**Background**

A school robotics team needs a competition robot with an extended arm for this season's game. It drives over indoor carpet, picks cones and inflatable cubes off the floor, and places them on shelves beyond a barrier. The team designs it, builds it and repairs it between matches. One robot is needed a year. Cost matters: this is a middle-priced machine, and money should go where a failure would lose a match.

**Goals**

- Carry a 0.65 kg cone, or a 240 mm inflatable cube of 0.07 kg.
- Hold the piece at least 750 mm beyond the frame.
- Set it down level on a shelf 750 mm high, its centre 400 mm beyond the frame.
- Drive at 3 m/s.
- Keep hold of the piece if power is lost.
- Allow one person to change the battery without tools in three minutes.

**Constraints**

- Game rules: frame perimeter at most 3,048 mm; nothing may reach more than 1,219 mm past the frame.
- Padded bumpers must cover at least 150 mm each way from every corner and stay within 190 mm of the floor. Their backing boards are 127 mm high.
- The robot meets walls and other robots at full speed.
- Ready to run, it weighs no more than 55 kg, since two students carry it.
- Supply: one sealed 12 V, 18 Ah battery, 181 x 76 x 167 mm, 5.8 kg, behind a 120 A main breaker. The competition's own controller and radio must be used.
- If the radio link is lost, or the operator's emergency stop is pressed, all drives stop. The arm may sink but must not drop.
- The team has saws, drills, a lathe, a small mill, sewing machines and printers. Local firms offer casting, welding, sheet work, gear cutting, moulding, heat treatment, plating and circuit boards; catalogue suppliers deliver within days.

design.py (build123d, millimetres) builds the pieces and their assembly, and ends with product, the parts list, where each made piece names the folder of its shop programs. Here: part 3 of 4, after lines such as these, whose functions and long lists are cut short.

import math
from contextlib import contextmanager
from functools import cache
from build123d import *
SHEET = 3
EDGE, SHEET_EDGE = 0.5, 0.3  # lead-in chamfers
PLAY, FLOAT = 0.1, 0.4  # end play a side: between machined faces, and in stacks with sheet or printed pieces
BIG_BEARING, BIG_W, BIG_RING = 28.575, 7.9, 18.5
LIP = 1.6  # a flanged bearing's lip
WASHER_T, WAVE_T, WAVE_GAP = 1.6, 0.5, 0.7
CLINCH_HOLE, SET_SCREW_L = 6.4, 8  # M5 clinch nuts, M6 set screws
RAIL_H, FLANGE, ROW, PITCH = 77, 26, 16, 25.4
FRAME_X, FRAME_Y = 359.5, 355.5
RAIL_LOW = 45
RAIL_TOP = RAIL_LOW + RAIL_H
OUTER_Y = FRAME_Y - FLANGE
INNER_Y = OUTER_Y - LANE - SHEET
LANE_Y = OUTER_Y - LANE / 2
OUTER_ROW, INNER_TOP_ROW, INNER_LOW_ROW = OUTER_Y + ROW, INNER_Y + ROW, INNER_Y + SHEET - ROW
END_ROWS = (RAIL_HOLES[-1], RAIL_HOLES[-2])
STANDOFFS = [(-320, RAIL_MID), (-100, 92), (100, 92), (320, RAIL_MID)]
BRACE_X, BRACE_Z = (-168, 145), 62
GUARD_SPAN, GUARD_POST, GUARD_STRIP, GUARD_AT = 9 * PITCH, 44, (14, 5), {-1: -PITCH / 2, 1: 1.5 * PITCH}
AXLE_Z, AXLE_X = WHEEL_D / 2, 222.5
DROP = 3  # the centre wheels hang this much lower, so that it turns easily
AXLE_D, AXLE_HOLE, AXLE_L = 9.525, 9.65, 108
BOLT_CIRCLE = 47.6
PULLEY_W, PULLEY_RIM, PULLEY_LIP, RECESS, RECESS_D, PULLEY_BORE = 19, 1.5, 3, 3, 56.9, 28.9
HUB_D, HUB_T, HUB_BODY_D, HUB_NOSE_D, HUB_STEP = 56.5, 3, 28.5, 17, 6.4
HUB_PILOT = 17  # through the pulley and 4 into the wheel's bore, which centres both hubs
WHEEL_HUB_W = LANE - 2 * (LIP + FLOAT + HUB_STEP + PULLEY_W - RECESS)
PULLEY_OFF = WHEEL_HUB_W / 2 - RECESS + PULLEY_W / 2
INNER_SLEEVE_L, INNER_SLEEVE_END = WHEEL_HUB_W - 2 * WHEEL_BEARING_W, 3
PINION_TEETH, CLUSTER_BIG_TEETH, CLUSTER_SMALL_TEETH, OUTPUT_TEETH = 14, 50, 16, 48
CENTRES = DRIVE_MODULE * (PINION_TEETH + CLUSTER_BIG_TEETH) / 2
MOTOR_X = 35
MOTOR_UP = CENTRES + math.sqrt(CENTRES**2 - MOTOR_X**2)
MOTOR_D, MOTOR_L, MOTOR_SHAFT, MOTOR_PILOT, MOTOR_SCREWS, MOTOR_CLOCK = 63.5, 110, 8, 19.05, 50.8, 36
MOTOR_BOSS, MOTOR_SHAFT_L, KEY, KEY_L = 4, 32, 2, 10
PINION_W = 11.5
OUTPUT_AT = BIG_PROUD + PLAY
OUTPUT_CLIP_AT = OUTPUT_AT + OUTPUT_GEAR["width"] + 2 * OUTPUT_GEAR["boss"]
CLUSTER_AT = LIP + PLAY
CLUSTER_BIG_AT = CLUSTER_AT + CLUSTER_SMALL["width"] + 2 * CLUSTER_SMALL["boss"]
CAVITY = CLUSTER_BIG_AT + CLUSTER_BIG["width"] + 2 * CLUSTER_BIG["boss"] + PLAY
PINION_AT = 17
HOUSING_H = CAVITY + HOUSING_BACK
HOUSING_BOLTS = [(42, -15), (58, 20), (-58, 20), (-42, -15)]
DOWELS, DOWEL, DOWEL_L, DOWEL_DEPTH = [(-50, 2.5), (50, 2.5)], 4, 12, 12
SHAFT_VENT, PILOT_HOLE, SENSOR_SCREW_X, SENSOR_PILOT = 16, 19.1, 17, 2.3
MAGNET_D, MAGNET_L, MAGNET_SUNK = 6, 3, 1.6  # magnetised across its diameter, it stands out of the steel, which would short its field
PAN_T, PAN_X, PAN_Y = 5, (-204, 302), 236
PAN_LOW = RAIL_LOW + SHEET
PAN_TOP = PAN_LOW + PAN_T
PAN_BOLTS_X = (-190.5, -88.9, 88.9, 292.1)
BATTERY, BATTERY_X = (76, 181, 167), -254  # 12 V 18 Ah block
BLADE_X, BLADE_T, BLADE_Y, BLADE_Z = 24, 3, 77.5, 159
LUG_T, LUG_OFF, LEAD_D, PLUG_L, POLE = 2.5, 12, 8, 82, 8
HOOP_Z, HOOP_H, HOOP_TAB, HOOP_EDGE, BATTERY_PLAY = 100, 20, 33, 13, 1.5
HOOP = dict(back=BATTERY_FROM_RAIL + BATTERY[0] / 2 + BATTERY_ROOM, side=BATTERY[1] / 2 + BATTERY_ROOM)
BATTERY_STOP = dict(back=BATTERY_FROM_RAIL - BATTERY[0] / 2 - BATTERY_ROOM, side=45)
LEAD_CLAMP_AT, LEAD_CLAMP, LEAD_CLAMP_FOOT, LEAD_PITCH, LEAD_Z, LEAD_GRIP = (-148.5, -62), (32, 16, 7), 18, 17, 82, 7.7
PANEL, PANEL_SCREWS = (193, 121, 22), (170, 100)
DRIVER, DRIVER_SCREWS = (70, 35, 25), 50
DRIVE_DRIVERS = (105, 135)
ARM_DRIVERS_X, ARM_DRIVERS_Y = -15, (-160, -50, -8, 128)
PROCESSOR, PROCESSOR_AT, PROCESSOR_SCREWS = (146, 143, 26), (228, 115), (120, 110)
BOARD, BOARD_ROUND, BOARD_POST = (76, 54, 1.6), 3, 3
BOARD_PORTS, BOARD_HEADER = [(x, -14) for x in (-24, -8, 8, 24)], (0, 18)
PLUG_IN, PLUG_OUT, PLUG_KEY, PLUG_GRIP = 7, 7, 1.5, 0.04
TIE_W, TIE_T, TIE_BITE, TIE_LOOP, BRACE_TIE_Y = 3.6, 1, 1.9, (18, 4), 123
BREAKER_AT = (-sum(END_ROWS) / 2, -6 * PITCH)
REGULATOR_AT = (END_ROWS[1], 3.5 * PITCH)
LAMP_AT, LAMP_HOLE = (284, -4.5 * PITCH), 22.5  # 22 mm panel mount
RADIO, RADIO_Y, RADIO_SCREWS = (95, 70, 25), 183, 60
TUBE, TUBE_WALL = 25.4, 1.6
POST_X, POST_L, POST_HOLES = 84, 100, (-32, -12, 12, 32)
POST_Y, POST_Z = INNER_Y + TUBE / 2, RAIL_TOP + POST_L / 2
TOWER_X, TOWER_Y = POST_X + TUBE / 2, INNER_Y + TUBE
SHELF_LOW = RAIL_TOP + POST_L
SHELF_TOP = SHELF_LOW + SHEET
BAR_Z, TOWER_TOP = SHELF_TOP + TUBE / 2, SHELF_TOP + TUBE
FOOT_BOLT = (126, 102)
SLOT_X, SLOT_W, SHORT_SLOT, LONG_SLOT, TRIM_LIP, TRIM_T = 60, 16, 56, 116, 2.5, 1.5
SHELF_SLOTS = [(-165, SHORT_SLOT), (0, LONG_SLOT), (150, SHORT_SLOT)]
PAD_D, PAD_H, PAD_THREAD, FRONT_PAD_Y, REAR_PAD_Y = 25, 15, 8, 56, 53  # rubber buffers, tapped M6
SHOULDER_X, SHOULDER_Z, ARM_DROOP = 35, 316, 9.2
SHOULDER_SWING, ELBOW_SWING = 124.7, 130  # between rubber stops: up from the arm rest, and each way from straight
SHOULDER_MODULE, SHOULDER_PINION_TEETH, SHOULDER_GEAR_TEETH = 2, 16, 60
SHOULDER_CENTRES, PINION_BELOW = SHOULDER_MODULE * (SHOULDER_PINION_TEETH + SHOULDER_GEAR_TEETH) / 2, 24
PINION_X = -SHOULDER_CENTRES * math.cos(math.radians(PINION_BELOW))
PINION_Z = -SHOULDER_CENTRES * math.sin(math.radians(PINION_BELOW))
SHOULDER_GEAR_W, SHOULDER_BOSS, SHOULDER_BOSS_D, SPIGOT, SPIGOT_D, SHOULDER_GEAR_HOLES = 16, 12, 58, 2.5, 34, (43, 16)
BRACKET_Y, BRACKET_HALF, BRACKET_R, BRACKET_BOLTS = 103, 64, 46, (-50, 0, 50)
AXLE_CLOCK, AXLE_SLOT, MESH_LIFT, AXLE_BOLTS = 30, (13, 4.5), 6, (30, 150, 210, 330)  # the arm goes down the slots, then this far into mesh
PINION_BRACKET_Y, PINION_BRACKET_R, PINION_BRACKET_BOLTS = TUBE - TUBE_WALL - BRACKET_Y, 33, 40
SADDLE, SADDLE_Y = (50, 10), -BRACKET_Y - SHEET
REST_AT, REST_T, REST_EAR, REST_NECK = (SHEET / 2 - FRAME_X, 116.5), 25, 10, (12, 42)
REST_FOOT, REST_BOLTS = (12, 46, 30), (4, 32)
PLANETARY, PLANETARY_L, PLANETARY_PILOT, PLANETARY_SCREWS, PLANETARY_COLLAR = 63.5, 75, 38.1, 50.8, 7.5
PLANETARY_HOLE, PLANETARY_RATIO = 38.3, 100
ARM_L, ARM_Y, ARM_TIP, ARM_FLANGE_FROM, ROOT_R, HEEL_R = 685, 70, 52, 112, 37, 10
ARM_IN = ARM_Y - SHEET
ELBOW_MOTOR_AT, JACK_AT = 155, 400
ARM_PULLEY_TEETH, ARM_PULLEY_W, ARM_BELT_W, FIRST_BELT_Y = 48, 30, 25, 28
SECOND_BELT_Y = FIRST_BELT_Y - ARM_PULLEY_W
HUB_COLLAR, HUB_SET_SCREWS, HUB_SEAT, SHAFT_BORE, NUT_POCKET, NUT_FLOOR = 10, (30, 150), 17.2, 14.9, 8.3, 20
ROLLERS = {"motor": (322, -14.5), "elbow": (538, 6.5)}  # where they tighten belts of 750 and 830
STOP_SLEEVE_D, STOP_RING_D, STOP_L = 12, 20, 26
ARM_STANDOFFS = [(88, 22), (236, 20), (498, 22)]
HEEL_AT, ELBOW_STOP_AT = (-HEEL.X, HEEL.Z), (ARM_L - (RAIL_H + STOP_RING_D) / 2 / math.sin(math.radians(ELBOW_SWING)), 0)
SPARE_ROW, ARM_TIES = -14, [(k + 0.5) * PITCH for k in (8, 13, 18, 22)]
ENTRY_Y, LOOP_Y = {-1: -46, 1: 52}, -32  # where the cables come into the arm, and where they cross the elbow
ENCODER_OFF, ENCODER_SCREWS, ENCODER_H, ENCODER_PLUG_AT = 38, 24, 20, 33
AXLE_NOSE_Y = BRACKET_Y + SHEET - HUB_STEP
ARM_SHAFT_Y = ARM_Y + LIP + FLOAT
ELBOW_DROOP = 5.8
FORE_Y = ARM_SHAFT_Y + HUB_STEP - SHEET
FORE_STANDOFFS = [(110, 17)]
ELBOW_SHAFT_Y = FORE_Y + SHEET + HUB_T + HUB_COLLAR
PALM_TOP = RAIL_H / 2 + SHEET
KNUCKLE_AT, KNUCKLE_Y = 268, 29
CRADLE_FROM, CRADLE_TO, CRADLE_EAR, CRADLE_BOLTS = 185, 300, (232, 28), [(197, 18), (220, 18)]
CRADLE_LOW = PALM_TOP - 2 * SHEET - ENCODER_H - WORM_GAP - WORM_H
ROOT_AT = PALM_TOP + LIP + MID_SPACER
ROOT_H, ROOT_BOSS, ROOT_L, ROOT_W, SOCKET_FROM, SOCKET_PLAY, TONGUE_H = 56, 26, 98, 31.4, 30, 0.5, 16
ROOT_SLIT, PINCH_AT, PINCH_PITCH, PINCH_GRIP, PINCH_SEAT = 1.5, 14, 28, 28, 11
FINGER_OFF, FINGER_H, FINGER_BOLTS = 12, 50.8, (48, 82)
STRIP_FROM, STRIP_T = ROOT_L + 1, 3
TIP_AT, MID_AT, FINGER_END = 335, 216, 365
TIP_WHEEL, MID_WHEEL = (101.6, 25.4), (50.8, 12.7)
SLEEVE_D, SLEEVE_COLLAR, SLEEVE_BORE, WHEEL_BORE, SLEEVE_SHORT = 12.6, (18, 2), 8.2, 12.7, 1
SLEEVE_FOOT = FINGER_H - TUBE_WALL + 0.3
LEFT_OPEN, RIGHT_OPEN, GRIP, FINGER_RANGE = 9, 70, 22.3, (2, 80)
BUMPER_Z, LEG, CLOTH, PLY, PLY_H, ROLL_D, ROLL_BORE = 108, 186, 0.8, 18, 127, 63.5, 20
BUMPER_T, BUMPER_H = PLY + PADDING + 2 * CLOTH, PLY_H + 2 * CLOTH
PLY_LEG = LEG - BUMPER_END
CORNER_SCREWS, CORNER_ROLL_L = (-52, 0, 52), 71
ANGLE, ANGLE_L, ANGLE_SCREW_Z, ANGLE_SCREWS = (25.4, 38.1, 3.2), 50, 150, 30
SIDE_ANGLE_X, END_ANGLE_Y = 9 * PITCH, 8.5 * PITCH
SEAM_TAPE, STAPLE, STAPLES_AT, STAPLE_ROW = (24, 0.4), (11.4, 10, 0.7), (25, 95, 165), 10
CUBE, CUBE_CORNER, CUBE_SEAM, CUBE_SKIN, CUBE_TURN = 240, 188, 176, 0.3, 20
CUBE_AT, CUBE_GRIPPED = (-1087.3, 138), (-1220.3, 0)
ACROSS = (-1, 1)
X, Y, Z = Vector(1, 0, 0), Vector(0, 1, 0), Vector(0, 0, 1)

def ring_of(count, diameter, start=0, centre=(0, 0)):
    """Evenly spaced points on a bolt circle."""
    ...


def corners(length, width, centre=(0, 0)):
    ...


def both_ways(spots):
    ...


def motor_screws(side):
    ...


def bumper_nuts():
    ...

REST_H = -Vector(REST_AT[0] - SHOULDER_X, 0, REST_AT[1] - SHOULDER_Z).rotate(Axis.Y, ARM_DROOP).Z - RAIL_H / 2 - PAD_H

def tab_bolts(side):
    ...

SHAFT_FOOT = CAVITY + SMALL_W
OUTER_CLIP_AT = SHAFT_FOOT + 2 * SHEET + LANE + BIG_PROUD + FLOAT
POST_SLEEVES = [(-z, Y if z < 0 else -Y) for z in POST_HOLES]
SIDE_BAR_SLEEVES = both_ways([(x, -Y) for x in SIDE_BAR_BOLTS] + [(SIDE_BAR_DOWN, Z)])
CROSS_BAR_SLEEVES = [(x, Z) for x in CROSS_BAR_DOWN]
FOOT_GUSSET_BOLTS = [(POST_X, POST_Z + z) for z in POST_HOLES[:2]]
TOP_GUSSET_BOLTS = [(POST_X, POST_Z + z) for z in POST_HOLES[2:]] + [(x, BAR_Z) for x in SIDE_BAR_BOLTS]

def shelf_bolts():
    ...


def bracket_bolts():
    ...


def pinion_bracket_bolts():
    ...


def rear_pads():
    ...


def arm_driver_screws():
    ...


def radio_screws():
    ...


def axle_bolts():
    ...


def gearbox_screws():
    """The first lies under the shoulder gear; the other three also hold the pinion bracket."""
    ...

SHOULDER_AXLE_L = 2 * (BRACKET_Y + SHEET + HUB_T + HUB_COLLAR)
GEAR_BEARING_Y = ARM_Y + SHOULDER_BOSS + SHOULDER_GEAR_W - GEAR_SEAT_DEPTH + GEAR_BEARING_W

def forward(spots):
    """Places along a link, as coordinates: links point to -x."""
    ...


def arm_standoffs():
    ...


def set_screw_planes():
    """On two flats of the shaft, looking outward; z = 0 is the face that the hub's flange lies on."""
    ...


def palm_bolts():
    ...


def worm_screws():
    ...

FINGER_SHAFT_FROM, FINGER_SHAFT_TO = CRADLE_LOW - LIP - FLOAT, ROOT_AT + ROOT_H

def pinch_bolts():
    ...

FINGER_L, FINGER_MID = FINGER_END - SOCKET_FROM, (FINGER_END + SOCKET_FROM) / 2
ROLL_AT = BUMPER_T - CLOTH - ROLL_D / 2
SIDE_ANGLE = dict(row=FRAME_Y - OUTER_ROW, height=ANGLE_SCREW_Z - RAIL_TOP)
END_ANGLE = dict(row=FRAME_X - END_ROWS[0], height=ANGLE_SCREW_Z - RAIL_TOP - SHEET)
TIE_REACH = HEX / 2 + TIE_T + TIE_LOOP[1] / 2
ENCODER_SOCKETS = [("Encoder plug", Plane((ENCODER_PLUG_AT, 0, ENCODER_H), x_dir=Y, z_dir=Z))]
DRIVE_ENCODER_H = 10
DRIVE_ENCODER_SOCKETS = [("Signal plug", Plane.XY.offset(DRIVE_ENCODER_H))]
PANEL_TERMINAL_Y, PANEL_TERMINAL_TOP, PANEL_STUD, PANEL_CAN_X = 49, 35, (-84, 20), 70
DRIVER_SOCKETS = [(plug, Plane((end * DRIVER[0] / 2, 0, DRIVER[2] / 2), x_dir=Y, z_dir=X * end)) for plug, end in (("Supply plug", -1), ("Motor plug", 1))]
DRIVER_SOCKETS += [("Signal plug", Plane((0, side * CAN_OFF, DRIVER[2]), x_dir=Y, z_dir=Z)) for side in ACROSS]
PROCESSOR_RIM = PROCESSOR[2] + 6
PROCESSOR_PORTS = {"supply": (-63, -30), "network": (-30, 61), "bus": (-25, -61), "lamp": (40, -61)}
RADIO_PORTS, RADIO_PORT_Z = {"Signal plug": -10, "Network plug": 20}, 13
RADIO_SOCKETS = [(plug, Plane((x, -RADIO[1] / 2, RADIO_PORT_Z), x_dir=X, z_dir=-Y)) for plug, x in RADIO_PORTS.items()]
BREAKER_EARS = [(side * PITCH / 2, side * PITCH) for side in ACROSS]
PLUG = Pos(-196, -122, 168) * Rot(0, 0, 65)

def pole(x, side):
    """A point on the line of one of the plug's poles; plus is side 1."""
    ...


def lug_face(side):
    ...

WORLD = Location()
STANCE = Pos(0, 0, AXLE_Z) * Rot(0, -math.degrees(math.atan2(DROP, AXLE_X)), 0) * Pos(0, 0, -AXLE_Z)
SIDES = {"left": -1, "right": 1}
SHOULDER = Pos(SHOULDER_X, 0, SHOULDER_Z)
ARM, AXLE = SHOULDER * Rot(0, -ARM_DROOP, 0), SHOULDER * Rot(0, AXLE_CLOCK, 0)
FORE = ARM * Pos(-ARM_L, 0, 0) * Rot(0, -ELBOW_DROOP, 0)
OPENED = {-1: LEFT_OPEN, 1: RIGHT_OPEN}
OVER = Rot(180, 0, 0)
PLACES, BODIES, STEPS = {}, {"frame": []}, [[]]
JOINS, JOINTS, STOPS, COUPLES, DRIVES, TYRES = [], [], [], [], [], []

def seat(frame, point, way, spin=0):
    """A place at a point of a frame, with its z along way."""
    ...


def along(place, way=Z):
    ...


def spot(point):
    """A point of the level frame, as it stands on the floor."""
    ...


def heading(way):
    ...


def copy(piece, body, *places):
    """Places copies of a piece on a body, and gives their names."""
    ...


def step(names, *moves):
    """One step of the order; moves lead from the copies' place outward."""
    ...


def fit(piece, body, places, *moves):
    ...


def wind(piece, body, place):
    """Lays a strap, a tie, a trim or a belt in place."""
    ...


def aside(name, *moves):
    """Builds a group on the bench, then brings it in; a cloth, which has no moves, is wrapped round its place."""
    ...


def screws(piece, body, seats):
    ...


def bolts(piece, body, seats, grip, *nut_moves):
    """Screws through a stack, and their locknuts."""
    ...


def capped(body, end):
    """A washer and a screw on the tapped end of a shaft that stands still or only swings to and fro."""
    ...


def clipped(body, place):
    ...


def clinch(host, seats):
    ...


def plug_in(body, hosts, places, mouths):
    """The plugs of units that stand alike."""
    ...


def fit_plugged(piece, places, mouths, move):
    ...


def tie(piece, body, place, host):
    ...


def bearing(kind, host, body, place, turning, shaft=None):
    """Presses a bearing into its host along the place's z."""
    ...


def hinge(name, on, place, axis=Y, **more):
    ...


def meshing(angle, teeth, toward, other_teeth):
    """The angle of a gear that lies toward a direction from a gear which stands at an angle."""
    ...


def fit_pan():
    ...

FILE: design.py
def fit_gearbox(name, side):
    """An inner rail with its gear train, housing and two motors."""
    box, drive, cluster = seat(side, (0, INNER_Y, AXLE_Z), -Y), f"{name} drive", f"{name} cluster"
    inward = along(box)
    turn = meshing(0, OUTPUT_TEETH, 90, CLUSTER_SMALL_TEETH)
    upper = box * Pos(0, CENTRES, 0) * Rot(0, 0, turn)
    hinge(drive, "frame", side * Pos(0, LANE_Y, AXLE_Z))
    hinge(cluster, "frame", upper * Pos(0, 0, CAVITY / 2))
    rail, = fit("Inner rail", "frame", side * Pos(0, INNER_Y, 0))
    bearing("Hex bearing", rail, "frame", box * Pos(0, 0, -SHEET), drive)
    bearing("Cluster bearing", rail, "frame", upper * OVER, cluster)
    shaft, = fit("Output shaft", drive, box * Pos(0, 0, SHAFT_FOOT) * OVER, inward * 110)
    JOINS.append([*fit("Encoder magnet", drive, box * Pos(0, 0, SHAFT_FOOT + MAGNET_L - MAGNET_SUNK) * OVER, inward * 10), shaft, "glue"])
    output, = fit("Output gear", drive, box * Pos(0, 0, OUTPUT_AT), inward * 40)
    clipped(drive, box * Pos(0, 0, OUTPUT_CLIP_AT))
    fit("Cluster shaft", cluster, upper * Pos(0, 0, SHAFT_FOOT) * OVER, inward * 50)
    small, = fit("Cluster pinion", cluster, upper * Pos(0, 0, CLUSTER_AT), inward * 40)
    big, = fit("Cluster gear", cluster, upper * Pos(0, 0, CLUSTER_BIG_AT), inward * 40)
    COUPLES.append({"follows": cluster, "drive": drive, "ratio": -OUTPUT_TEETH / CLUSTER_SMALL_TEETH, "between": [small, output]})
    with aside(f"{name} gearbox housing", inward * 50):
        housing, = fit("Gearbox housing", "frame", box)
        bearing("Housing bearing", housing, "frame", box * Pos(0, 0, CAVITY), drive)
        bearing("Housing bearing", housing, "frame", upper * Pos(0, 0, CAVITY), cluster)
        JOINS.extend([pin, housing, "press"] for pin in fit("Dowel 4x12", "frame", [box * Pos(x, y, -SHEET) for x, y in DOWELS], inward * -15))
        motors = []
        for number, way in enumerate(ACROSS, 1):
            motor, at = f"{name} motor {number}", box * Pos(way * MOTOR_X, MOTOR_UP, 0)
            toward = math.degrees(math.atan2(MOTOR_UP - CENTRES, way * MOTOR_X))
            spindle = at * Rot(0, 0, meshing(turn, CLUSTER_BIG_TEETH, toward, PINION_TEETH))
            face = Pos(0, 0, HOUSING_H) * OVER
            stator = copy("Drive motor stator", "frame", at * Rot(0, 0, -way * MOTOR_CLOCK) * face)
            motors += step(stator + copy("Drive motor rotor", motor, spindle * face), inward * 40)
            screws("Screw M5x16", "frame", [box * Pos(x, y, CAVITY) * OVER for x, y in motor_screws(way)])
            fit("Pinion spacer", motor, spindle * Pos(0, 0, PINION_AT + PINION_W), inward * -40)
            fit("Key", motor, spindle * Pos(MOTOR_SHAFT / 2 - 0.05, 0, PINION_AT + PINION_W - KEY_L), along(spindle, X) * 3, inward * -40)
            pinion, = fit("Motor pinion", motor, spindle * Pos(0, 0, PINION_AT), inward * -40)
            JOINS.append([*fit("Push-on clip", motor, spindle * Pos(0, 0, PINION_AT) * OVER, inward * -25), motors[-1], "clamp"])
            hinge(motor, "frame", at * Pos(0, 0, HOUSING_H))
            COUPLES.append({"follows": motor, "drive": cluster, "ratio": -CLUSTER_BIG_TEETH / PINION_TEETH, "between": [pinion, big]})
        encoder = fit("Drive encoder", "frame", box * Pos(0, 0, HOUSING_H), inward * 120)
        screws("Tapping 2.9x9.5", "frame", [box * Pos(way * SENSOR_SCREW_X, 0, HOUSING_H + 3) for way in ACROSS])
        plug_in("frame", encoder, [box * Pos(0, 0, HOUSING_H)], DRIVE_ENCODER_SOCKETS)
    bolts("Screw M6x50", "frame", [box * Pos(x, y, -SHEET) * OVER for x, y in HOUSING_BOLTS], SHEET + HOUSING_H)
    # The peak lasts only as the motors start, since the treads slip at 17 N m; after 0.1 s each driver holds its motor to 40 A
    DRIVES.append({"joint": drive, "by": motors[:2], "rated": 9, "peak": 46, "speed": 2280})


def fit_frame():
    for way in ACROSS:
        bolts("Screw M5x16", "frame", [Pos(x, way * INNER_LOW_ROW, PAN_TOP) for x in PAN_BOLTS_X], PAN_T + SHEET)
    _, rear_brace = fit("Cross brace", "frame", [seat(WORLD, (x, -INNER_Y, BRACE_Z), Y) for x in BRACE_X], Z * 130)
    tie("Bar tie", "frame", seat(WORLD, (BRACE_X[1], BRACE_TIE_Y, BRACE_Z), -Y), rear_brace)
    for way in ACROSS:
        screws("Screw M6x16", "frame", [seat(WORLD, (x, way * (INNER_Y + SHEET), BRACE_Z), Y * way) for x in BRACE_X])
    fit("Battery tray", "frame", Pos(BATTERY_X, 0, RAIL_LOW - SHEET), Z * -40)
    bolts("Screw M5x16", "frame", [seat(WORLD, (x, y, RAIL_LOW - SHEET), -Z) for x, y in corners(PITCH, 2 * INNER_LOW_ROW, (BATTERY_X, 0))], 2 * SHEET)
    for piece, end in (("Front rail", -1), ("Rear rail", 1)):
        fit(piece, "frame", Pos(end * FRAME_X, 0, 0) * Rot(0, 0, 90 * end), X * end * 60)
    for way in ACROSS:
        frame_bolts(way * INNER_TOP_ROW, way * INNER_LOW_ROW)
    for piece, strip in (("Battery stop", BATTERY_STOP), ("Battery hoop", HOOP)):
        fit(piece, "frame", Pos(SHEET - FRAME_X, 0, HOOP_Z), X * 60, Z * 100)
        bolts("Screw M5x16", "frame", [seat(WORLD, (-FRAME_X, y, HOOP_Z), -X) for y in tab_bolts(strip["side"])], 2 * SHEET, X * 40)
    clamp = Pos(*LEAD_CLAMP_AT, LEAD_Z)
    fit("Lead clamp", "frame", clamp, Z * 60)
    fit("Lead clamp cap", "frame", clamp * OVER, Z * 60)
    bolts("Screw M5x50", "frame", [seat(WORLD, (*LEAD_CLAMP_AT, PAN_LOW), -Z)], LEAD_Z + LEAD_CLAMP[2] - PAN_LOW)
    rest = Pos(REST_AT[0], 0, REST_AT[1])
    with aside("arm rest", Z * 60):
        fit("Arm rest", "frame", rest)
        fit_pads([rest * Rot(0, -ARM_DROOP, 0) * Pos(0, way * FRONT_PAD_Y, REST_H) for way in ACROSS], "Screw M6x16", REST_EAR)
    bolts("Screw M5x25", "frame", [seat(WORLD, (-FRAME_X, y, HOOP_Z), -X) for y in REST_BOLTS], SHEET + REST_FOOT[0], Z * 40)


def fit_pads(places, screw, grip):
    fit("Rubber pad", "frame", places, along(places[0]) * 20)
    screws(screw, "frame", [place * Pos(0, 0, -grip) * OVER for place in places])


def frame_bolts(top_y, low_y):
    """A side rail's flanges to both end rails."""
    for end in ACROSS:
        bolts("Screw M5x16", "frame", [Pos(end * x, top_y, RAIL_TOP + SHEET) for x in END_ROWS], 2 * SHEET, Y * math.copysign(110, top_y))
        bolts("Screw M5x16", "frame", [seat(WORLD, (end * END_ROWS[1], low_y, RAIL_LOW - SHEET), -Z)], 2 * SHEET, X * -end * 25)


def gusset_place(side, end, y):
    return seat(side, (end * POST_X, y, RAIL_TOP), -Y) * Rot(0, 90 - 90 * end, 0)


def fit_standoffs(side):
    out, inside = along(side, Y), INNER_Y - SHEET
    fit("Lane standoff", "frame", [seat(side, (x, INNER_Y + SHEET, z), Y) for x, z in STANDOFFS], out * 120)
    screws("Screw M6x16", "frame", [seat(side, (x, INNER_Y, z), -Y) for x, z in STANDOFFS[::3]])
    fit("Foot gusset", "frame", [gusset_place(side, end, INNER_Y - SHEET / 2) for end in ACROSS], Z * 100)
    screws("Screw M6x20", "frame", [seat(side, (x, inside, z), -Y) for x, z in STANDOFFS[1:3]])
    bolts("Screw M5x16", "frame", [seat(side, (x, INNER_Y + SHEET, z), Y) for x, z in both_ways([FOOT_BOLT])], 2 * SHEET)
    fit("Axle bolt", "frame", axle_ends(side, INNER_Y, -Y), out * -(AXLE_L + 10))


def axle_ends(side, y, way):
    return [seat(side, (end * AXLE_X, y, AXLE_Z + DROP), way) for end in ACROSS]


def fit_tube(piece, place, sleeves):
    """A tube, with its sleeves put in on the bench."""
    with aside(f"{piece.lower()} {len(PLACES.get(piece, [])) + 1}", Z * 60):
        name, = fit(piece, "frame", place)
        for wall in (Y, -Y, Z):
            seats = [seat(place, X * x - wall * (TUBE / 2 - TUBE_WALL), wall) for x, way in sleeves if way == wall]
            if seats:
                fit("Crush sleeve", "frame", seats, along(place, wall) * 30)
    return name


def fit_posts(side):
    for end in ACROSS:
        fit_tube("Post", side * Pos(end * POST_X, POST_Y, POST_Z) * Rot(0, 90, 0), POST_SLEEVES)
    bolts("Screw M5x40", "frame", [seat(side, (x, TOWER_Y, z), Y) for x, z in both_ways(FOOT_GUSSET_BOLTS)], TUBE + SHEET)


def fit_wheel(body, middle, faces, hubs):
    """A wheel with a pulley on each of the faces; on hex hubs, or else on two bearings with a sleeve between them."""
    core, tread = step(copy("Wheel core", body, middle) + copy("Wheel tread", body, middle))
    TYRES.append([body, tread])
    pulleys = {}
    if not hubs:
        fit("Inner sleeve", "frame", middle * Pos(0, 0, -INNER_SLEEVE_L / 2), along(middle) * 40)
    for way in ACROSS:
        face = middle * (OVER if way < 0 else WORLD)
        out = along(face)
        if not hubs:
            bearing("Wheel bearing", core, body, face * Pos(0, 0, WHEEL_HUB_W / 2) * OVER, "frame")
        if way in faces:
            pulleys[way], = fit("Pulley", body, face * Pos(0, 0, PULLEY_OFF), out * 20)
            floor = PULLEY_OFF + PULLEY_W / 2 - RECESS
            if hubs:
                fit("Hex hub", body, face * Pos(0, 0, floor - HUB_PILOT), out * 20)
            screws("Tapping 4.8x32", body, [face * Pos(x, y, floor + hubs * HUB_T) for x, y in ring_of(6, BOLT_CIRCLE)])
    return pulleys


def fit_lane(name, side):
    """Three wheels, two belts and the outer rail of one side; everything slides onto the shaft and the two axle bolts that stand there."""
    out, drive = along(side, Y), f"{name} drive"
    with aside(f"{name} centre wheel", out * 100):
        centre = fit_wheel(drive, seat(side, (0, LANE_Y, AXLE_Z), Y), ACROSS, True)
    fit("Axle spacer", "frame", axle_ends(side, INNER_Y + SHEET, Y), out * 120)
    for end in ACROSS:
        wheel, middle = f"{name} {'front' if along(side, X * end).X < 0 else 'rear'} wheel", seat(side, (end * AXLE_X, LANE_Y, AXLE_Z + DROP), Y)
        with aside(wheel + " set", out * 120):
            pulleys = fit_wheel(wheel, middle, [end], False)
        slope = math.degrees(math.atan2(DROP, end * AXLE_X))
        belt = wind("Drive belt", "frame", seat(side, (0, LANE_Y + end * PULLEY_OFF, AXLE_Z), -Y, slope))
        hinge(wheel, "frame", middle)
        COUPLES.append({"follows": wheel, "drive": drive, "between": [pulleys[end], centre[end]], "belt": belt})
    fit("Axle spacer", "frame", axle_ends(side, OUTER_Y, -Y), out * 60)
    with aside(f"{name} outer rail", out * 40):
        rail, = fit("Outer rail", "frame", side * Pos(0, OUTER_Y, 0))
        bearing("Hex bearing", rail, "frame", seat(side, (0, OUTER_Y, AXLE_Z), Y), drive)
        clinch(rail, [seat(side, (x, OUTER_Y + y, RAIL_TOP - SHEET), -Z) for x, y in bumper_nuts()])
    screws("Screw M6x16", "frame", [seat(side, (x, OUTER_Y + SHEET, z), Y) for x, z in STANDOFFS])
    clipped(drive, seat(side, (0, INNER_Y - SHAFT_FOOT + OUTER_CLIP_AT, AXLE_Z), Y))
    fit("Axle nut", "frame", axle_ends(side, OUTER_Y + SHEET, Y), out * 30)
    frame_bolts(out.Y * OUTER_ROW, out.Y * OUTER_ROW)


def fit_fittings():
    """What is bolted on top of the rails."""
    top = RAIL_TOP + SHEET
    for way, middle in GUARD_AT.items():
        guard = Pos(middle, way * OUTER_ROW, RAIL_TOP)
        mounts = [guard * Pos(end * GUARD_SPAN / 2, 0, 0) for end in ACROSS]
        fit("Guard mount", "frame", mounts, Z * 40)
        bolts("Screw M5x16", "frame", [m * Pos(end * PITCH / 2, 0, 6) for m in mounts for end in ACROSS], 6 + SHEET, Y * way * 25)
        fit("Guard strip", "frame", guard * Pos(0, 0, GUARD_POST), Z * 20)
        screws("Tapping 4.8x32", "frame", [m * Pos(0, 0, GUARD_POST + GUARD_STRIP[1]) for m in mounts])
    breaker = Pos(*BREAKER_AT, top)
    step(copy("Main breaker", "frame", breaker) + copy("Stop button", "frame", breaker * Pos(10, 0, 30)), Z * 40)
    bolts("Screw M5x16", "frame", [breaker * Pos(x, y, 6) for x, y in BREAKER_EARS], 6 + SHEET, X * 50)
    regulator = Pos(*REGULATOR_AT, top)
    fit("Radio regulator", "frame", regulator, Z * 40)
    bolts("Screw M5x16", "frame", [regulator * Pos(0, way * 1.5 * PITCH, 4) for way in ACROSS], 4 + SHEET, X * -25)
    with aside("signal lamp", Z * 60):
        fit("Lamp plate", "frame", Pos(*LAMP_AT, top))
        fit("Signal lamp", "frame", Pos(*LAMP_AT, top + SHEET), Z * 35)
        fit("Lamp nut", "frame", Pos(*LAMP_AT, top) * OVER, Z * -35)
    bolts("Screw M5x16", "frame", [Pos(END_ROWS[1], LAMP_AT[1] + way * PITCH / 2, top + SHEET) for way in ACROSS], 2 * SHEET, X * -15, Z * -15, X * -70)
    battery, = fit("Battery", "frame", Pos(BATTERY_X, 0, RAIL_LOW), Z * 130)
    strap = wind("Battery strap", "frame", Pos(BATTERY_X, 0, RAIL_LOW))
    JOINS.extend([strap, held, "tie"] for held in (battery, "Battery tray-1"))
    step(copy("Battery plug", "frame", PLUG) + copy("Plus lead", "frame", WORLD) + copy("Minus lead", "frame", WORLD), X * 15, Z * 100)
    bolts("Screw M5x16", "frame", [seat(WORLD, lug_face(way), X) for way in ACROSS], LUG_T + BLADE_T, Z * 40)


def fit_gearmotor(joint, body, face, shaft, turning, spin):
    """A brushless motor on its planetary gearbox, with its output in the body turning."""
    rotor = f"{joint} rotor"
    fixed = [copy(piece, body, face)[0] for piece in ("Arm motor stator", "Planetary adapter", "Planetary ring", "Planetary nose")]
    moving = copy("Arm motor rotor", rotor, face) + copy(shaft, turning, face * Rot(0, 0, spin))
    step(fixed + moving, along(face) * -80)
    hinge(turning, body, face)
    hinge(rotor, body, face * Pos(0, 0, -PLANETARY_L))
    COUPLES.append({"follows": rotor, "drive": turning, "ratio": PLANETARY_RATIO, "between": moving, "unit": True})
    return [fixed[0], moving[0]]


def gusset_bolts(side, spots):
    return [seat(side, (x, TOWER_Y + SHEET, z), Y) for x, z in spots]


def fit_tower_top(sides):
    fit("Shelf", "frame", Pos(0, 0, SHELF_LOW))
    for y, length in SHELF_SLOTS:
        wind("Long trim" if length == LONG_SLOT else "Short trim", "frame", Pos(SLOT_X, y, SHELF_LOW))
    for side in sides:
        fit_tube("Side bar", side * Pos(0, POST_Y, BAR_Z), SIDE_BAR_SLEEVES)
        fit("Top gusset", "frame", [gusset_place(side, end, TOWER_Y + SHEET / 2) for end in ACROSS], along(side, Y) * 30)
        bolts("Screw M5x40", "frame", gusset_bolts(side, both_ways(TOP_GUSSET_BOLTS[2:])), TUBE + SHEET, Z * 40)
    for end in ACROSS:
        fit_tube("Cross bar", Pos(end * POST_X, 0, BAR_Z) * Rot(0, 0, 90), CROSS_BAR_SLEEVES)
    bolts("Screw M5x40", "frame", [Pos(x, y, TOWER_TOP) for x, y in shelf_bolts() if y != SADDLE_Y], TUBE + SHEET)
    fit("Saddle bar", "frame", Pos(0, SADDLE_Y, SHELF_LOW - SADDLE[1] / 2), Z * -30)
    bolts("Screw M5x50", "frame", [Pos(end * POST_X, SADDLE_Y, TOWER_TOP) for end in ACROSS], TUBE + SHEET + SADDLE[1])
    fit_pads([Pos(x, y, TOWER_TOP) for x, y in rear_pads()], "Screw M6x35", TUBE + SHEET)
    fit_plugged("Motor driver", [Pos(ARM_DRIVERS_X, y, SHELF_LOW) * OVER for y in ARM_DRIVERS_Y], DRIVER_SOCKETS, Z * -30)
    screws("Screw M4x10", "frame", [Pos(x, y, SHELF_TOP) for x, y in arm_driver_screws()])
    fit_plugged("Radio", [Pos(0, RADIO_Y, SHELF_TOP)], RADIO_SOCKETS, Z * 40)
    screws("Screw M4x10", "frame", [seat(WORLD, (x, y, SHELF_LOW), -Z) for x, y in radio_screws()])
    fit_bracket(-1)
    bolts("Screw M5x25", "frame", [Pos(x, y, SHELF_TOP + SHEET) for x, y in bracket_bolts()[:3]], 2 * SHEET + SADDLE[1])
    fit_shoulder_drive()
    fit_bracket(1)
    bolts("Screw M5x16", "frame", [Pos(x, y, SHELF_TOP + SHEET) for x, y in bracket_bolts()[3:]], 2 * SHEET)


def fit_bracket(way):
    with aside(f"shoulder bracket {len(PLACES.get('Shoulder bracket', [])) + 1}", Z * 40):
        bracket, = fit("Shoulder bracket", "frame", SHOULDER * Pos(0, way * (BRACKET_Y + SHEET / 2) - SHEET / 2, 0))
        clinch(bracket, [seat(SHOULDER, (x, way * BRACKET_Y, z), Y * -way) for x, z in axle_bolts()])

def fit_shoulder_drive():
    """The gearmotor, its pinion, and the bracket that is screwed to it through three sleeves."""
    pinion, face = "shoulder pinion", seat(SHOULDER, (PINION_X, -BRACKET_Y - SHEET, PINION_Z), Y)
    spin = -meshing(ARM_DROOP, SHOULDER_GEAR_TEETH, 180 + PINION_BELOW, SHOULDER_PINION_TEETH)
    motor = fit_gearmotor("shoulder", "frame", face, "Shoulder gearbox shaft", pinion, spin)
    short, *long = [seat(SHOULDER, (x, -BRACKET_Y, z), Y) for x, z in gearbox_screws()]
    screws("Screw M5x12", "frame", [short])
    fit("Shoulder pinion", pinion, face * Rot(0, 0, spin) * Pos(0, 0, PLANETARY_COLLAR), Y * 30)
    with aside("pinion bracket", Y * 12, Z * 10, Y * 25, Z * 80):
        bracket, = fit("Pinion bracket", "frame", SHOULDER * Pos(0, PINION_BRACKET_Y, 0))
        outboard = seat(SHOULDER, (PINION_X, PINION_BRACKET_Y, PINION_Z), Y)
        bearing("Hex bearing", bracket, "frame", outboard, pinion, outboard * Rot(0, 0, spin))
    for place in long:
        fit("Crush sleeve", "frame", place, X * math.copysign(30, place.position.X - face.position.X))
        screws("Screw M5x40", "frame", [place * Pos(0, 0, BRACKET_Y + PINION_BRACKET_Y + SHEET)])
    bolts("Screw M5x25", "frame", [seat(WORLD, (x, y, SHELF_LOW - SADDLE[1]), -Z) for x, y in pinion_bracket_bolts()], 2 * SHEET + SADDLE[1], X * 60)
    # 0.41 N m steady and 0.67 N m at the current limit, through 375 to 1 at 72%
    DRIVES.append({"joint": "shoulder", "by": motor, "rated": 110, "peak": 180, "speed": 80})


def hub_face(frame, s, y, way, first=HUB_SET_SCREWS[0]):
    """The face that an arm hub lies on, looking toward way * y; its first set screw stands at an angle above +x."""
    low, high = HUB_SET_SCREWS
    return seat(frame, (-s, y, 0), Y * way, first - low if way < 0 else -first - high)


def fit_hub(body, face):
    fit("Arm hub", body, face * Pos(0, 0, -HUB_STEP), along(face) * 25)


def set_screws(body, face):
    for flat in set_screw_planes():
        screws("Setscrew M6x8", body, [face * flat.location * Pos(0, 0, SET_SCREW_L)])


def fit_arm_pulley(piece, body, face):
    """A pulley is bolted to its hub on the bench, slid onto its shaft and locked there."""
    with aside(f"{piece.lower()} set", Y * -125):
        name, = fit(piece, body, face * OVER)
        fit_hub(body, face)
        bolts("Screw M5x30", body, [face * Pos(x, y, HUB_T) for x, y in ring_of(3, BOLT_CIRCLE)], HUB_T + NUT_FLOOR, along(face) * -ARM_PULLEY_W * 1.5)
    set_screws(body, face)
    return name


def fit_encoder(body, place, turning, shaft):
    case = copy("Joint encoder case", body, place)
    step(case + copy("Joint encoder rotor", turning, shaft), along(place) * 40)
    screws("Screw M4x10", body, [place * Pos(ENCODER_OFF, way * ENCODER_SCREWS / 2, -SHEET) * OVER for way in ACROSS])
    plug_in(body, case, [place], ENCODER_SOCKETS)


def roller_seat(roller, y, way=Y):
    s, z = ROLLERS[roller]
    return seat(ARM, (-s, y, z), way)


def fit_roller(roller, belt_y):
    """A roller on two ball bearings, held on its tube by grip rings; the tube goes onto a bolt in the right rail's slot."""
    arm, body = "shoulder", f"{roller} belt roller"
    fit("Washer M8", arm, roller_seat(roller, ARM_Y), Y * 10)
    screws("Bolt M8x160", arm, [roller_seat(roller, ARM_Y + WASHER_T)])
    with aside(f"{body} set", Y * -170):
        wheel, = fit("Belt roller", body, roller_seat(roller, belt_y - ARM_PULLEY_W / 2))
        for way in ACROSS:
            bearing("Roller bearing", wheel, body, roller_seat(roller, belt_y + way * ARM_PULLEY_W / 2, Y * -way), arm)
        tube, = fit("Roller tube", arm, roller_seat(roller, -ARM_IN), Y * -120)
        for way in ACROSS:
            JOINS.append([*fit("Grip clip", arm, roller_seat(roller, belt_y + way * (ARM_PULLEY_W / 2 + LIP + PLAY), Y * way), Y * way * 90), tube, "clamp"])
    hinge(body, arm, roller_seat(roller, belt_y))


def fit_arm():
    """The upper arm is built on its right rail: every shaft stands in its bearing before anything goes onto it."""
    arm, half = "shoulder", ARM_PULLEY_W / 2
    shafts = [(0, "frame", AXLE), *[(s, body, ARM * Pos(-s, 0, 0)) for s, body in ((JACK_AT, "jackshaft"), (ELBOW_MOTOR_AT, "elbow pulley"))]]
    shafts.insert(1, (ARM_L, "elbow", FORE))

    def rail_bearings(host, way, chosen):
        for s, turning, clock in chosen:
            bearing("Hex bearing", host, arm, seat(ARM, (-s, way * ARM_Y, 0), Y * -way), turning, seat(clock, (0, way * ARM_Y, 0), Y * -way))

    right, = fit("Right arm rail", arm, ARM * Pos(0, ARM_Y, 0))
    rail_bearings(right, 1, shafts[:3])
    fit_encoder(arm, seat(ARM, (0, ARM_IN, 0), -Y, 180), "frame", seat(AXLE, (0, ARM_IN, 0), -Y))
    fit_encoder(arm, seat(ARM, (-ARM_L, ARM_IN, 0), -Y), "elbow", seat(FORE, (0, ARM_IN, 0), -Y))
    face = seat(ARM, (-ELBOW_MOTOR_AT, ARM_Y, 0), -Y)
    motor = fit_gearmotor("elbow", arm, face, "Elbow gearbox shaft", "elbow pulley", 0)
    screws("Screw M5x12", arm, [face * Pos(x, y, SHEET) for x, y in ring_of(4, PLANETARY_SCREWS, 45)])
    first = fit_arm_pulley("Motor pulley", "elbow pulley", hub_face(ARM, ELBOW_MOTOR_AT, FIRST_BELT_Y - half, -1))
    fit("Jackshaft", "jackshaft", seat(ARM, (-JACK_AT, -ARM_SHAFT_Y, 0), Y), Y * -60)
    capped("jackshaft", seat(ARM, (-JACK_AT, ARM_SHAFT_Y, 0), Y))
    twin = fit_arm_pulley("Twin pulley", "jackshaft", hub_face(ARM, JACK_AT, SECOND_BELT_Y - half, -1))
    fit("Elbow shaft", "elbow", seat(FORE, (0, -ELBOW_SHAFT_Y, 0), Y), Y * -80)
    last = fit_arm_pulley("Elbow pulley", "elbow", hub_face(FORE, 0, SECOND_BELT_Y + half, 1))
    belt = wind("Motor belt", arm, seat(ARM, (-JACK_AT, FIRST_BELT_Y, 0), -Y))
    long_belt = wind("Elbow belt", arm, seat(ARM, (-ARM_L, SECOND_BELT_Y, 0), -Y))
    bars = [seat(ARM, (x, -ARM_IN, z), Y, (ARM_DROOP - SHOULDER_SWING) * (x > 0)) for x, z in arm_standoffs()]  # the heel's meets the buffers with a flat
    entry, *_, heel, stop = fit("Arm standoff", arm, bars, Y * -150)
    rings = close_arm(1)
    fit_roller("motor", FIRST_BELT_Y)
    fit_roller("elbow", SECOND_BELT_Y)
    with aside("left arm rail", Y * -60):
        left, = fit("Left arm rail", arm, ARM * Pos(0, -ARM_Y, 0))
        rail_bearings(left, -1, shafts[1:])
        gear, = fit("Shoulder gear", arm, seat(ARM, (0, SPIGOT - ARM_Y, 0), -Y), Y * -20)
        screws("Screw M5x10", arm, [seat(ARM, (x, -ARM_IN, z), Y) for x, z in ring_of(6, BOLT_CIRCLE)])
        ring = bearing("Gear bearing", gear, arm, seat(ARM, (0, -GEAR_BEARING_Y, 0), Y), "frame")
        JOINS.append([*fit("Bearing sleeve", "frame", seat(AXLE, (0, FLOAT - AXLE_NOSE_Y, 0), Y), Y * -20), ring, "press"])
    close_arm(-1)
    fit("Washer M8", arm, [roller_seat(roller, -ARM_Y, -Y) for roller in ROLLERS], Y * -30)
    fit("Locknut M8", arm, [roller_seat(roller, -ARM_Y - WASHER_T, -Y) for roller in ROLLERS], Y * -30)
    for s, turning, _ in shafts[2:]:
        capped(turning, seat(ARM, (-s, -ARM_SHAFT_Y, 0), -Y))
    fit("Shoulder axle", "frame", seat(AXLE, (0, -SHOULDER_AXLE_L / 2, 0), Y), Y * 200)
    fit("Long spacer", "frame", seat(AXLE, (0, AXLE_NOSE_Y, 0), -Y), Y * 50)
    for way, rail in zip(ACROSS, (left, right)):
        for s in ARM_TIES:
            tie("Cable tie", arm, ARM * Pos(-s, way * ARM_Y, -RAIL_H / 2) * Rot(0, 0, 90 + 90 * way), rail)
        tie("Bar tie", arm, seat(ARM, (-ARM_STANDOFFS[0][0], ENTRY_Y[way], ARM_STANDOFFS[0][1]), Y), entry)
    tie("Bar tie", arm, seat(ARM, (-ELBOW_STOP_AT[0], LOOP_Y, 0), -Y), stop)
    fit_forearm()

    elbow_range = [ELBOW_DROOP + way * ELBOW_SWING for way in ACROSS]
    hinge(arm, "frame", ARM, range=[0, SHOULDER_SWING])
    hinge("elbow", arm, FORE, range=elbow_range)
    hinge("jackshaft", arm, ARM * Pos(-JACK_AT, 0, 0))
    STOPS.append({"joint": arm, "at": 0, "between": [left, "Rubber pad-1"]})
    STOPS.append({"joint": arm, "at": SHOULDER_SWING, "between": [heel, "Rubber pad-3"]})
    STOPS.extend({"joint": "elbow", "at": end, "between": ["Right forearm rail-1", *rings]} for end in elbow_range)
    COUPLES.append({"follows": "shoulder pinion", "drive": arm, "ratio": -SHOULDER_GEAR_TEETH / SHOULDER_PINION_TEETH, "between": ["Shoulder pinion-1", gear]})
    COUPLES.append({"follows": "jackshaft", "drive": "elbow", "between": [twin, last], "belt": long_belt})
    COUPLES.append({"follows": "elbow pulley", "drive": "jackshaft", "between": [first, twin], "belt": belt})
    # 0.33 N m steady and 0.49 N m at the current limit, through 100 to 1 at 68%; the belts pull 580 and 860 N of the 900 that they are rated for
    DRIVES.append({"joint": "elbow", "by": motor, "rated": 22, "peak": 33, "speed": 200})


def close_arm(way):
    """A rail's screws into the standoffs; the last holds a sleeve with the elbow's rubber stop."""
    arm, out = "shoulder", Y * way
    *plain, stop = [seat(ARM, (x, way * ARM_Y, z), out) for x, z in arm_standoffs()]
    screws("Screw M6x16", arm, plain)
    with aside(f"elbow stop {len(PLACES.get('Stop ring', [])) + 1}", out * 40):
        fit("Stop sleeve", arm, stop)
        ring = fit("Stop ring", arm, stop, out * 30)
        fit("Shaft washer", arm, stop * Pos(0, 0, STOP_L), out * 10)
    screws("Screw M6x45", arm, [stop * Pos(0, 0, STOP_L + WASHER_T)])
    return ring


def finger_frame(way):
    return FORE * Pos(-KNUCKLE_AT, way * KNUCKLE_Y, 0) * Rot(0, 0, -way * OPENED[way])


def fit_forearm():
    """Its rails slide onto the ends of the elbow shaft, and the gripper is built between them."""
    fore, up = "elbow", along(FORE)
    knuckle = lambda way, z: FORE * Pos(-KNUCKLE_AT, way * KNUCKLE_Y, z)
    for name, way in SIDES.items():
        out, face = Y * way, hub_face(FORE, 0, way * (FORE_Y + SHEET), way, -30)
        with aside(f"{name} forearm rail", out * 40):
            fit(f"{name.title()} forearm rail", fore, FORE * Pos(0, way * FORE_Y, 0))
            fit_hub(fore, face)
            bolts("Screw M5x16", fore, [seat(FORE, (x, way * FORE_Y, z), -out) for x, z in ring_of(3, BOLT_CIRCLE)], SHEET + HUB_T)
        capped(fore, seat(FORE, (0, way * ELBOW_SHAFT_Y, 0), out))
        set_screws(fore, face)
    with aside("motor cradle", up * -80):
        cradle, = fit("Motor cradle", fore, FORE)
        for name, way in SIDES.items():
            bearing("Hex bearing", cradle, fore, knuckle(way, CRADLE_LOW), f"{name} finger", finger_frame(way) * Pos(0, 0, CRADLE_LOW))
    for way in ACROSS:
        bolts("Screw M5x16", fore, [seat(FORE, (x, way * (FORE_Y - SHEET), z), Y * -way) for x, z in forward(CRADLE_BOLTS)], 2 * SHEET)
    (s, z), = FORE_STANDOFFS
    tie("Bar tie", fore, seat(FORE, (-s, LOOP_Y, z), -Y), *fit("Forearm standoff", fore, seat(FORE, (-s, -FORE_Y, z), Y), up * 50))
    for name, way in SIDES.items():
        screws("Screw M6x16", fore, [seat(FORE, (x, way * (FORE_Y + SHEET), z), Y * way) for x, z in forward(FORE_STANDOFFS)])
        finger, turning, floor = f"{name} finger", finger_frame(way), CRADLE_LOW + SHEET
        motor = step(copy("Finger motor case", fore, knuckle(way, floor)) + copy("Finger motor wheel", finger, turning * Pos(0, 0, floor)), up * 70)
        hinge(finger, fore, knuckle(way, 0), up * -way, range=[limit - OPENED[way] for limit in FINGER_RANGE])
        # 18 N steady at the tip wheel. It has no brake, but a worm that locks
        DRIVES.append({"joint": finger, "by": motor, "rated": 6, "peak": 20, "speed": 140, "brake": True})
    screws("Screw M5x12", fore, [seat(FORE, (x, y, CRADLE_LOW), -Z) for x, y in worm_screws()])
    with aside("palm", up * 40):
        palm, = fit("Palm", fore, FORE)
        for name, way in SIDES.items():
            bearing("Hex bearing", palm, fore, knuckle(way, PALM_TOP) * OVER, f"{name} finger", finger_frame(way) * Pos(0, 0, PALM_TOP) * OVER)
            under = Pos(0, 0, PALM_TOP - SHEET) * OVER
            fit_encoder(fore, knuckle(way, 0) * under * Rot(0, 0, 180), f"{name} finger", finger_frame(way) * under)
    for way in ACROSS:
        bolts("Screw M5x16", fore, [FORE * Pos(x, y, PALM_TOP) for x, y in palm_bolts() if y * way > 0], 2 * SHEET, Y * way * 25)
    for name, way in SIDES.items():
        fit_finger(name, way)


def fit_finger(name, way):
    finger, frame, up = f"{name} finger", finger_frame(way), along(FORE)
    shaft, = fit("Finger shaft", finger, frame * Pos(0, 0, FINGER_SHAFT_FROM), up * 110)
    capped(finger, frame * Pos(0, 0, FINGER_SHAFT_FROM) * OVER)
    fit("Mid spacer", finger, frame * Pos(0, 0, PALM_TOP + LIP), up * 80)
    with aside(f"{name} finger set", up * 90):
        root = frame * Pos(0, 0, ROOT_AT + ROOT_H / 2) * (OVER if way < 0 else WORLD)
        hand, = fit("Finger root", finger, root)
        pinch = [seat(root, (x, PINCH_GRIP / 2, z), Y) for x, z in pinch_bolts()]
        fit("Locknut M5", finger, [place * Pos(0, 0, -PINCH_GRIP) * OVER for place in pinch], along(root, -Y) * 20)
        tube, = fit("Finger", finger, frame * Pos(-FINGER_MID, way * FINGER_OFF, ROOT_AT + ROOT_H / 2), along(root, -X) * 80)
        bolts("Screw M5x40", finger, [seat(root, (-s, FINGER_OFF - ROOT_W / 2, 0), -Y) for s in FINGER_BOLTS], ROOT_W)
        lining = seat(root, (-(STRIP_FROM + FINGER_END) / 2, FINGER_OFF - TUBE / 2, 0), -Y)
        JOINS.append([*fit("Grip strip", finger, lining, along(lining) * 10), tube, "glue"])
        for size, s, wheel, screw in (("Tip", TIP_AT, TIP_WHEEL, "Bolt M8x100"), ("Mid", MID_AT, MID_WHEEL, "Bolt M8x80")):
            body, foot = f"{name} {size.lower()} wheel", frame * Pos(-s, way * FINGER_OFF, ROOT_AT + (ROOT_H - FINGER_H) / 2 + TUBE_WALL)
            collar = SLEEVE_FOOT + SLEEVE_COLLAR[1]
            high = collar + wheel[1] + WASHER_T
            fit(f"{size} sleeve", finger, foot, up * 60)
            rolling = foot * Pos(0, 0, collar)
            hub, _ = step(copy(f"{size} wheel hub", body, rolling) + copy(f"{size} wheel tyre", body, rolling), up * 35)
            washer, = fit("Washer M8", finger, rolling * Pos(0, 0, wheel[1]), up * 10)
            fit("Wave washer", finger, foot * Pos(0, 0, high), up * 10)
            bolts(screw, finger, [foot * Pos(0, 0, -TUBE_WALL) * OVER], TUBE_WALL + high + WAVE_GAP)
            hinge(body, finger, rolling * Pos(0, 0, wheel[1] / 2), up, holds_by=[washer, hub])
    capped(finger, frame * Pos(0, 0, FINGER_SHAFT_TO))
    screws("Screw M5x35", finger, pinch)
    JOINS.append([hand, shaft, "clamp"])


def lock_shoulder_axle():
    """The arm lies in the brackets' slots and on its rest while a hub goes onto each end of its axle."""
    for way in ACROSS:
        face = hub_face(SHOULDER, 0, way * (BRACKET_Y + SHEET), way, AXLE_CLOCK - HUB_SET_SCREWS[0])
        fit_hub("frame", face)
        screws("Screw M5x10", "frame", [seat(SHOULDER, (x, way * (BRACKET_Y + SHEET + HUB_T), z), Y * way) for x, z in axle_bolts()])
        set_screws("frame", face)


def fit_bumper(end, way):
    """Boards, foam and cloth of one corner; the four are alike, two of them upside down."""
    corner = Pos(end * FRAME_X, way * FRAME_Y, BUMPER_Z)
    frame = corner * {(1, 1): WORLD, (1, -1): OVER, (-1, 1): Rot(0, 180, 0), (-1, -1): Rot(0, 0, 180)}[end, way]
    face = CLOTH + PLY
    angles = {"Side bumper bracket": (Pos(end * SIDE_ANGLE_X, way * FRAME_Y, RAIL_TOP) * Rot(0, 0, 90 + 90 * way), SIDE_ANGLE),
              "End bumper bracket": (Pos(end * FRAME_X, way * END_ANGLE_Y, RAIL_TOP + SHEET) * Rot(0, 0, 90 * end), END_ANGLE)}
    with aside(f"bumper {len(PLACES.get('End board', [])) + 1}", Z * 140):
        fit("End board", "frame", seat(frame, (CLOTH, 0, 0), X))
        fit("Side board", "frame", seat(frame, (0, CLOTH, 0), Y), along(frame, Y) * 20)
        screws("Wood 4x40", "frame", [seat(frame, (CLOTH + PLY / 2, face, z), Y) for z in CORNER_SCREWS])
        rolls = []
        for z in (-PLY_H / 4, PLY_H / 4):
            rolls += fit("Foam roll", "frame", seat(frame, (-PLY_LEG, ROLL_AT, z), X), along(frame, Y) * 70)
            rolls += fit("Foam roll", "frame", seat(frame, (ROLL_AT, -PLY_LEG, z), Y), along(frame, X) * 70)
        upright, = fit("Corner roll", "frame", frame * Pos(ROLL_AT, ROLL_AT, -CORNER_ROLL_L / 2), along(frame, X + Y) * 50)
        JOINS.extend([upright, roll, "glue"] for roll in rolls)  # adhesive tape
        with aside(f"cover {len(PLACES['End board'])}"):
            seam, = fit("Seam tape", "frame", frame)
            halves = [fit(f"{'Red' if end == way else 'Blue'} cover", "frame", half, along(half) * 70)[0] for half in (frame, frame * Rot(0, 0, 90) * OVER)]
            JOINS.extend([half, seam, "sew"] for half in halves)
            spots, piece = ((95,), "Long tape") if way < 0 else ((55, 125), "Short tape")
            strips = [corner * Pos(-end * s, way * 13, BUMPER_H / 2) for s in spots] + [corner * Pos(end * 13, -way * s, BUMPER_H / 2) * Rot(0, 0, 90) for s in spots]
            JOINS.extend([tape, halves[end != way], "sew"] for tape in fit(piece, "frame", strips, Z * 10))
        for leg, back in ((X, -Y), (Y, -X)):
            fit("Staple", "frame", [seat(frame, leg * -s + Z * side * STAPLE_ROW, back) for s in STAPLES_AT for side in ACROSS], along(frame, back) * 15)
        for piece, (place, sizes) in angles.items():
            fit(piece, "frame", place, along(place, Y) * 20)
            screws("Wood 4x20", "frame", [seat(place, (x, ANGLE[2], z), Y) for x, z in both_ways([(ANGLE_SCREWS / 2, sizes["height"])])])
    side_seats, end_seats = [[place * Pos(x, y, ANGLE[2]) for x, y in both_ways([(PITCH / 2, sizes["row"])])] for place, sizes in angles.values()]
    screws("Screw M5x10", "frame", side_seats)
    bolts("Screw M5x16", "frame", end_seats, ANGLE[2] + SHEET, X * -end * 50)


SHOULDER_OUTPUT_L = BRACKET_Y + SHEET + PINION_BRACKET_Y + BIG_W - LIP + EDGE
ELBOW_OUTPUT_L = ARM_Y + ARM_SHAFT_Y
SWEEP = Vector(CUBE_GRIPPED) - Vector(CUBE_AT)


def lay_out():
    sides = {name: Rot(0, 0, 90 - 90 * way) for name, way in SIDES.items()}
    fit_pan()
    for name, side in sides.items():
        with aside(f"{name} gearbox", along(side, Y) * 170):
            fit_gearbox(name, side)
            fit_standoffs(side)
    fit_frame()
    for name, side in sides.items():
        fit_posts(side)
        fit_lane(name, side)
    fit_fittings()
    with aside("tower top", Z * 60):
        fit_tower_top(sides.values())
    for side in sides.values():
        for end in ACROSS:
            bolts("Screw M5x40", "frame", gusset_bolts(side, [(end * x, z) for x, z in TOP_GUSSET_BOLTS[:2]]), TUBE + SHEET, along(side, X) * end * 60)
    with aside("arm", Vector(-PINION_X, 0, -PINION_Z).normalized() * MESH_LIFT, Z * 260):
        fit_arm()
    lock_shoulder_axle()
    for end in ACROSS:
        for way in ACROSS:
            fit_bumper(end, way)
    fit("Cube", "cube", STANCE.inverse() * Pos(*CUBE_AT, CUBE / 2) * Rot(0, 0, CUBE_TURN), along(STANCE.inverse(), SWEEP.normalized() * 60 + Z * 300))
    JOINTS.append({"name": "cube", "type": "slide", "on": "elbow", "moves": "cube", "at": [*CUBE_AT, CUBE / 2], "axis": list(SWEEP.normalized()),
                   "range": [0, 450], "loose": True, "after": {"left finger": 60}})


# ---------------------------------------------------------------- wiring

# The ferrules in the panel's terminals, and the plugs in the encoder board's sockets, are left off
CABLES = []
RED, BLACK, WHITE, GREY = "red rubber", "black rubber", "white rubber", "dark grey rubber"
POWER, SMALL_POWER, CAN = [(3.5, RED), (3.5, BLACK)], [(2, RED), (2, BLACK)], [(1.6, "#3fc08a rubber"), (1.6, WHITE)]
PHASES, FINGER_LEADS = [(3.5, RED), (3.5, BLACK), (3.5, WHITE), (3, GREY)], [(2.5, RED), (2.5, BLACK)]
SIGNAL, SIX_CORE = [(1.3, RED), (1.3, BLACK), (1.3, GREY), (1.3, GREY)], [(3, GREY)]
MAIN_PLUS, MAIN_MINUS = [(LEAD_D, RED)], [(LEAD_D, BLACK)]
LINKS = {"frame": WORLD, "shoulder": ARM, "elbow": FORE}


def rounded(body, way_points, radius):
    """A run of one body with its corners rounded: (body, point, direction) at each end of each straight."""
    points = [(LINKS[body] * Pos(p)).position for p in way_points]
    ways = [(b - a).normalized() for a, b in zip(points, points[1:])]
    stations = [(body, points[0], ways[0])]
    for corner, before, after in zip(points[1:], ways, ways[1:]):
        back = radius * math.tan(math.radians(before.get_angle(after)) / 2)
        stations += [(body, corner - before * back, before), (body, corner + after * back, after)]
    return stations + [(body, points[-1], ways[-1])]


def loom(cores, across, **runs):
    """Cores side by side along runs that keep to one body each; between two runs they hang free over the joint."""
    width, thickest = sum(d for d, _ in cores), max(d for d, _ in cores)
    stations = [s for body, points in runs.items() for s in rounded(body, points, 3.2 * thickest + (width - thickest) / 2)]
    sides = [across]
    for (_, _, before), (_, _, after) in zip(stations, stations[1:]):
        sides.append(sides[-1] - (before + after) * (sides[-1].dot(after) / (1 + before.dot(after))))
    edge = -width / 2
    for d, finish in cores:
        through = [[body, spot(point + side * (edge + d / 2)), heading(way)] for (body, point, way), side in zip(stations, sides)]
        CABLES.append({"d": d, "finish": finish, "through": through})
        edge += d


def bridge(start, end, level):
    """From one terminal to another, square off both, by way of a level."""
    return [start, (*start[:2], level), (*end[:2], level), end]


TERMINAL_Z = PAN_TOP + PANEL_TERMINAL_TOP
DRIVER_END, DRIVER_HIGH = DRIVER[0] / 2 + PLUG_OUT, DRIVER[2] + PLUG_OUT  # to the backs of its plugs
HUNG_DRIVER_Z = SHELF_LOW - DRIVER[2] / 2


def processor_port(port, level):
    """The first two points of a cable that rises from a plug of the processor."""
    x, y = (at + off for at, off in zip(PROCESSOR_AT, PROCESSOR_PORTS[port]))
    return [(x, y, PAN_TOP + PROCESSOR_RIM + PLUG_OUT), (x, y, level)]


def board_port(at, level):
    """The last two points of a cable that comes down on the encoder board."""
    x, y = PROCESSOR_AT[0] + at[0], PROCESSOR_AT[1] + at[1]
    return [(x, y, level), (x, y, PAN_TOP + PROCESSOR[2] + BOARD_POST + BOARD[2])]


def wire_supply():
    stud = lambda side: (PANEL_STUD[0] - 6.5, side * PANEL_STUD[1], LEAD_Z)
    minus_x, plus_x = [LEAD_CLAMP_AT[0] + side * LEAD_PITCH / 2 for side in ACROSS]
    supply, load = [(BREAKER_AT[0] - x, BREAKER_AT[1] + y, RAIL_TOP + SHEET + 26) for x, y in BREAKER_EARS]
    loom(MAIN_PLUS, Z, frame=[pole(-PLUG_L / 2, 1), pole(-62, 1), (*supply[:2], 183), supply])
    loom(MAIN_PLUS, X, frame=[load, (*load[:2], 180), (-285, load[1], 180), (-285, load[1], LEAD_Z),
                              (plus_x, load[1], LEAD_Z), (plus_x, *stud(-1)[1:]), stud(-1)])
    loom(MAIN_MINUS, Z, frame=[pole(-PLUG_L / 2, -1), pole(-68, -1), (-217, -187, 105), (minus_x, -187, 100),
                               (minus_x, -118, 96), (minus_x, -84, LEAD_Z), (minus_x, *stud(1)[1:]), stud(1)])
    loom(SMALL_POWER, Y, frame=bridge((80, PANEL_TERMINAL_Y, TERMINAL_Z), processor_port("supply", 108)[0], 108))
    inlet, outlet = [(REGULATOR_AT[0] - 15, REGULATOR_AT[1] + side * 14, RAIL_TOP + 19) for side in ACROSS]
    loom(SMALL_POWER, Y, frame=[(80, -PANEL_TERMINAL_Y, TERMINAL_Z), (80, -PANEL_TERMINAL_Y, 116), (170, -20, 104), (270, 30, 114), (280, *inlet[1:]), inlet])
    radio = lambda plug, y: [(60, y, 258), *[(RADIO_PORTS[plug], at, SHELF_TOP + RADIO_PORT_Z) for at in (y, RADIO_Y - RADIO[1] / 2 - PLUG_OUT)]]
    loom(SMALL_POWER, Y, frame=[outlet, (270, 135, 141), (125, 135, 165), (108, 114, 258), *radio("Signal plug", 114)])
    loom([(5, BLACK)], X, frame=[*processor_port("network", 125), (135, 150, 160), (115, 123, 258), *radio("Network plug", 123)])
    lamp = (*LAMP_AT, RAIL_TOP + 2 * SHEET - 28)
    loom(SMALL_POWER, X, frame=[*processor_port("lamp", 102), (275, 25, 102), (290, -10, 58), (*LAMP_AT, 58), lamp])


def wire_drive():
    for end, side in corners(2, 2):
        x, y, z = end * DRIVE_DRIVERS[0], DRIVE_DRIVERS[1], PAN_TOP + DRIVER[2] / 2
        inner, outer, rear = side * (y - DRIVER_END), side * (y + DRIVER_END), side * (INNER_Y - HOUSING_H - MOTOR_L)
        loom(POWER, X, frame=[(end * 58, side * PANEL[1] / 2, 82), (end * 58, side * 78, 82), (x, side * 78, z), (x, inner, z)])
        lead = (end * (MOTOR_X + 19), rear, AXLE_Z + MOTOR_UP)
        loom(POWER, X, frame=[(x, outer, z), (x, side * 192, z), (x, side * 192, 104), (x, side * 72, 115), (lead[0], side * 72, lead[2]), lead])
    tied = [(x, BRACE_TIE_Y, BRACE_Z + TIE_REACH) for x in (BRACE_X[1] - 14, BRACE_X[1] + 7)]
    for side, port, way in ((-1, BOARD_PORTS[0], [(131, -60, 84), (165, 60, 120)]), (1, BOARD_PORTS[1], [*tied, (*tied[1][:2], 126)])):
        start = (0, side * (INNER_Y - HOUSING_H - DRIVE_ENCODER_H - PLUG_OUT), AXLE_Z)
        loom(SIGNAL, X, frame=[start, (0, side * 176, AXLE_Z), (55, side * 176, 60), (82, side * 206, 58),
                               (131, side * 206, 58), (131, side * 185, tied[0][2]), *way, *board_port(port, way[-1][2])])
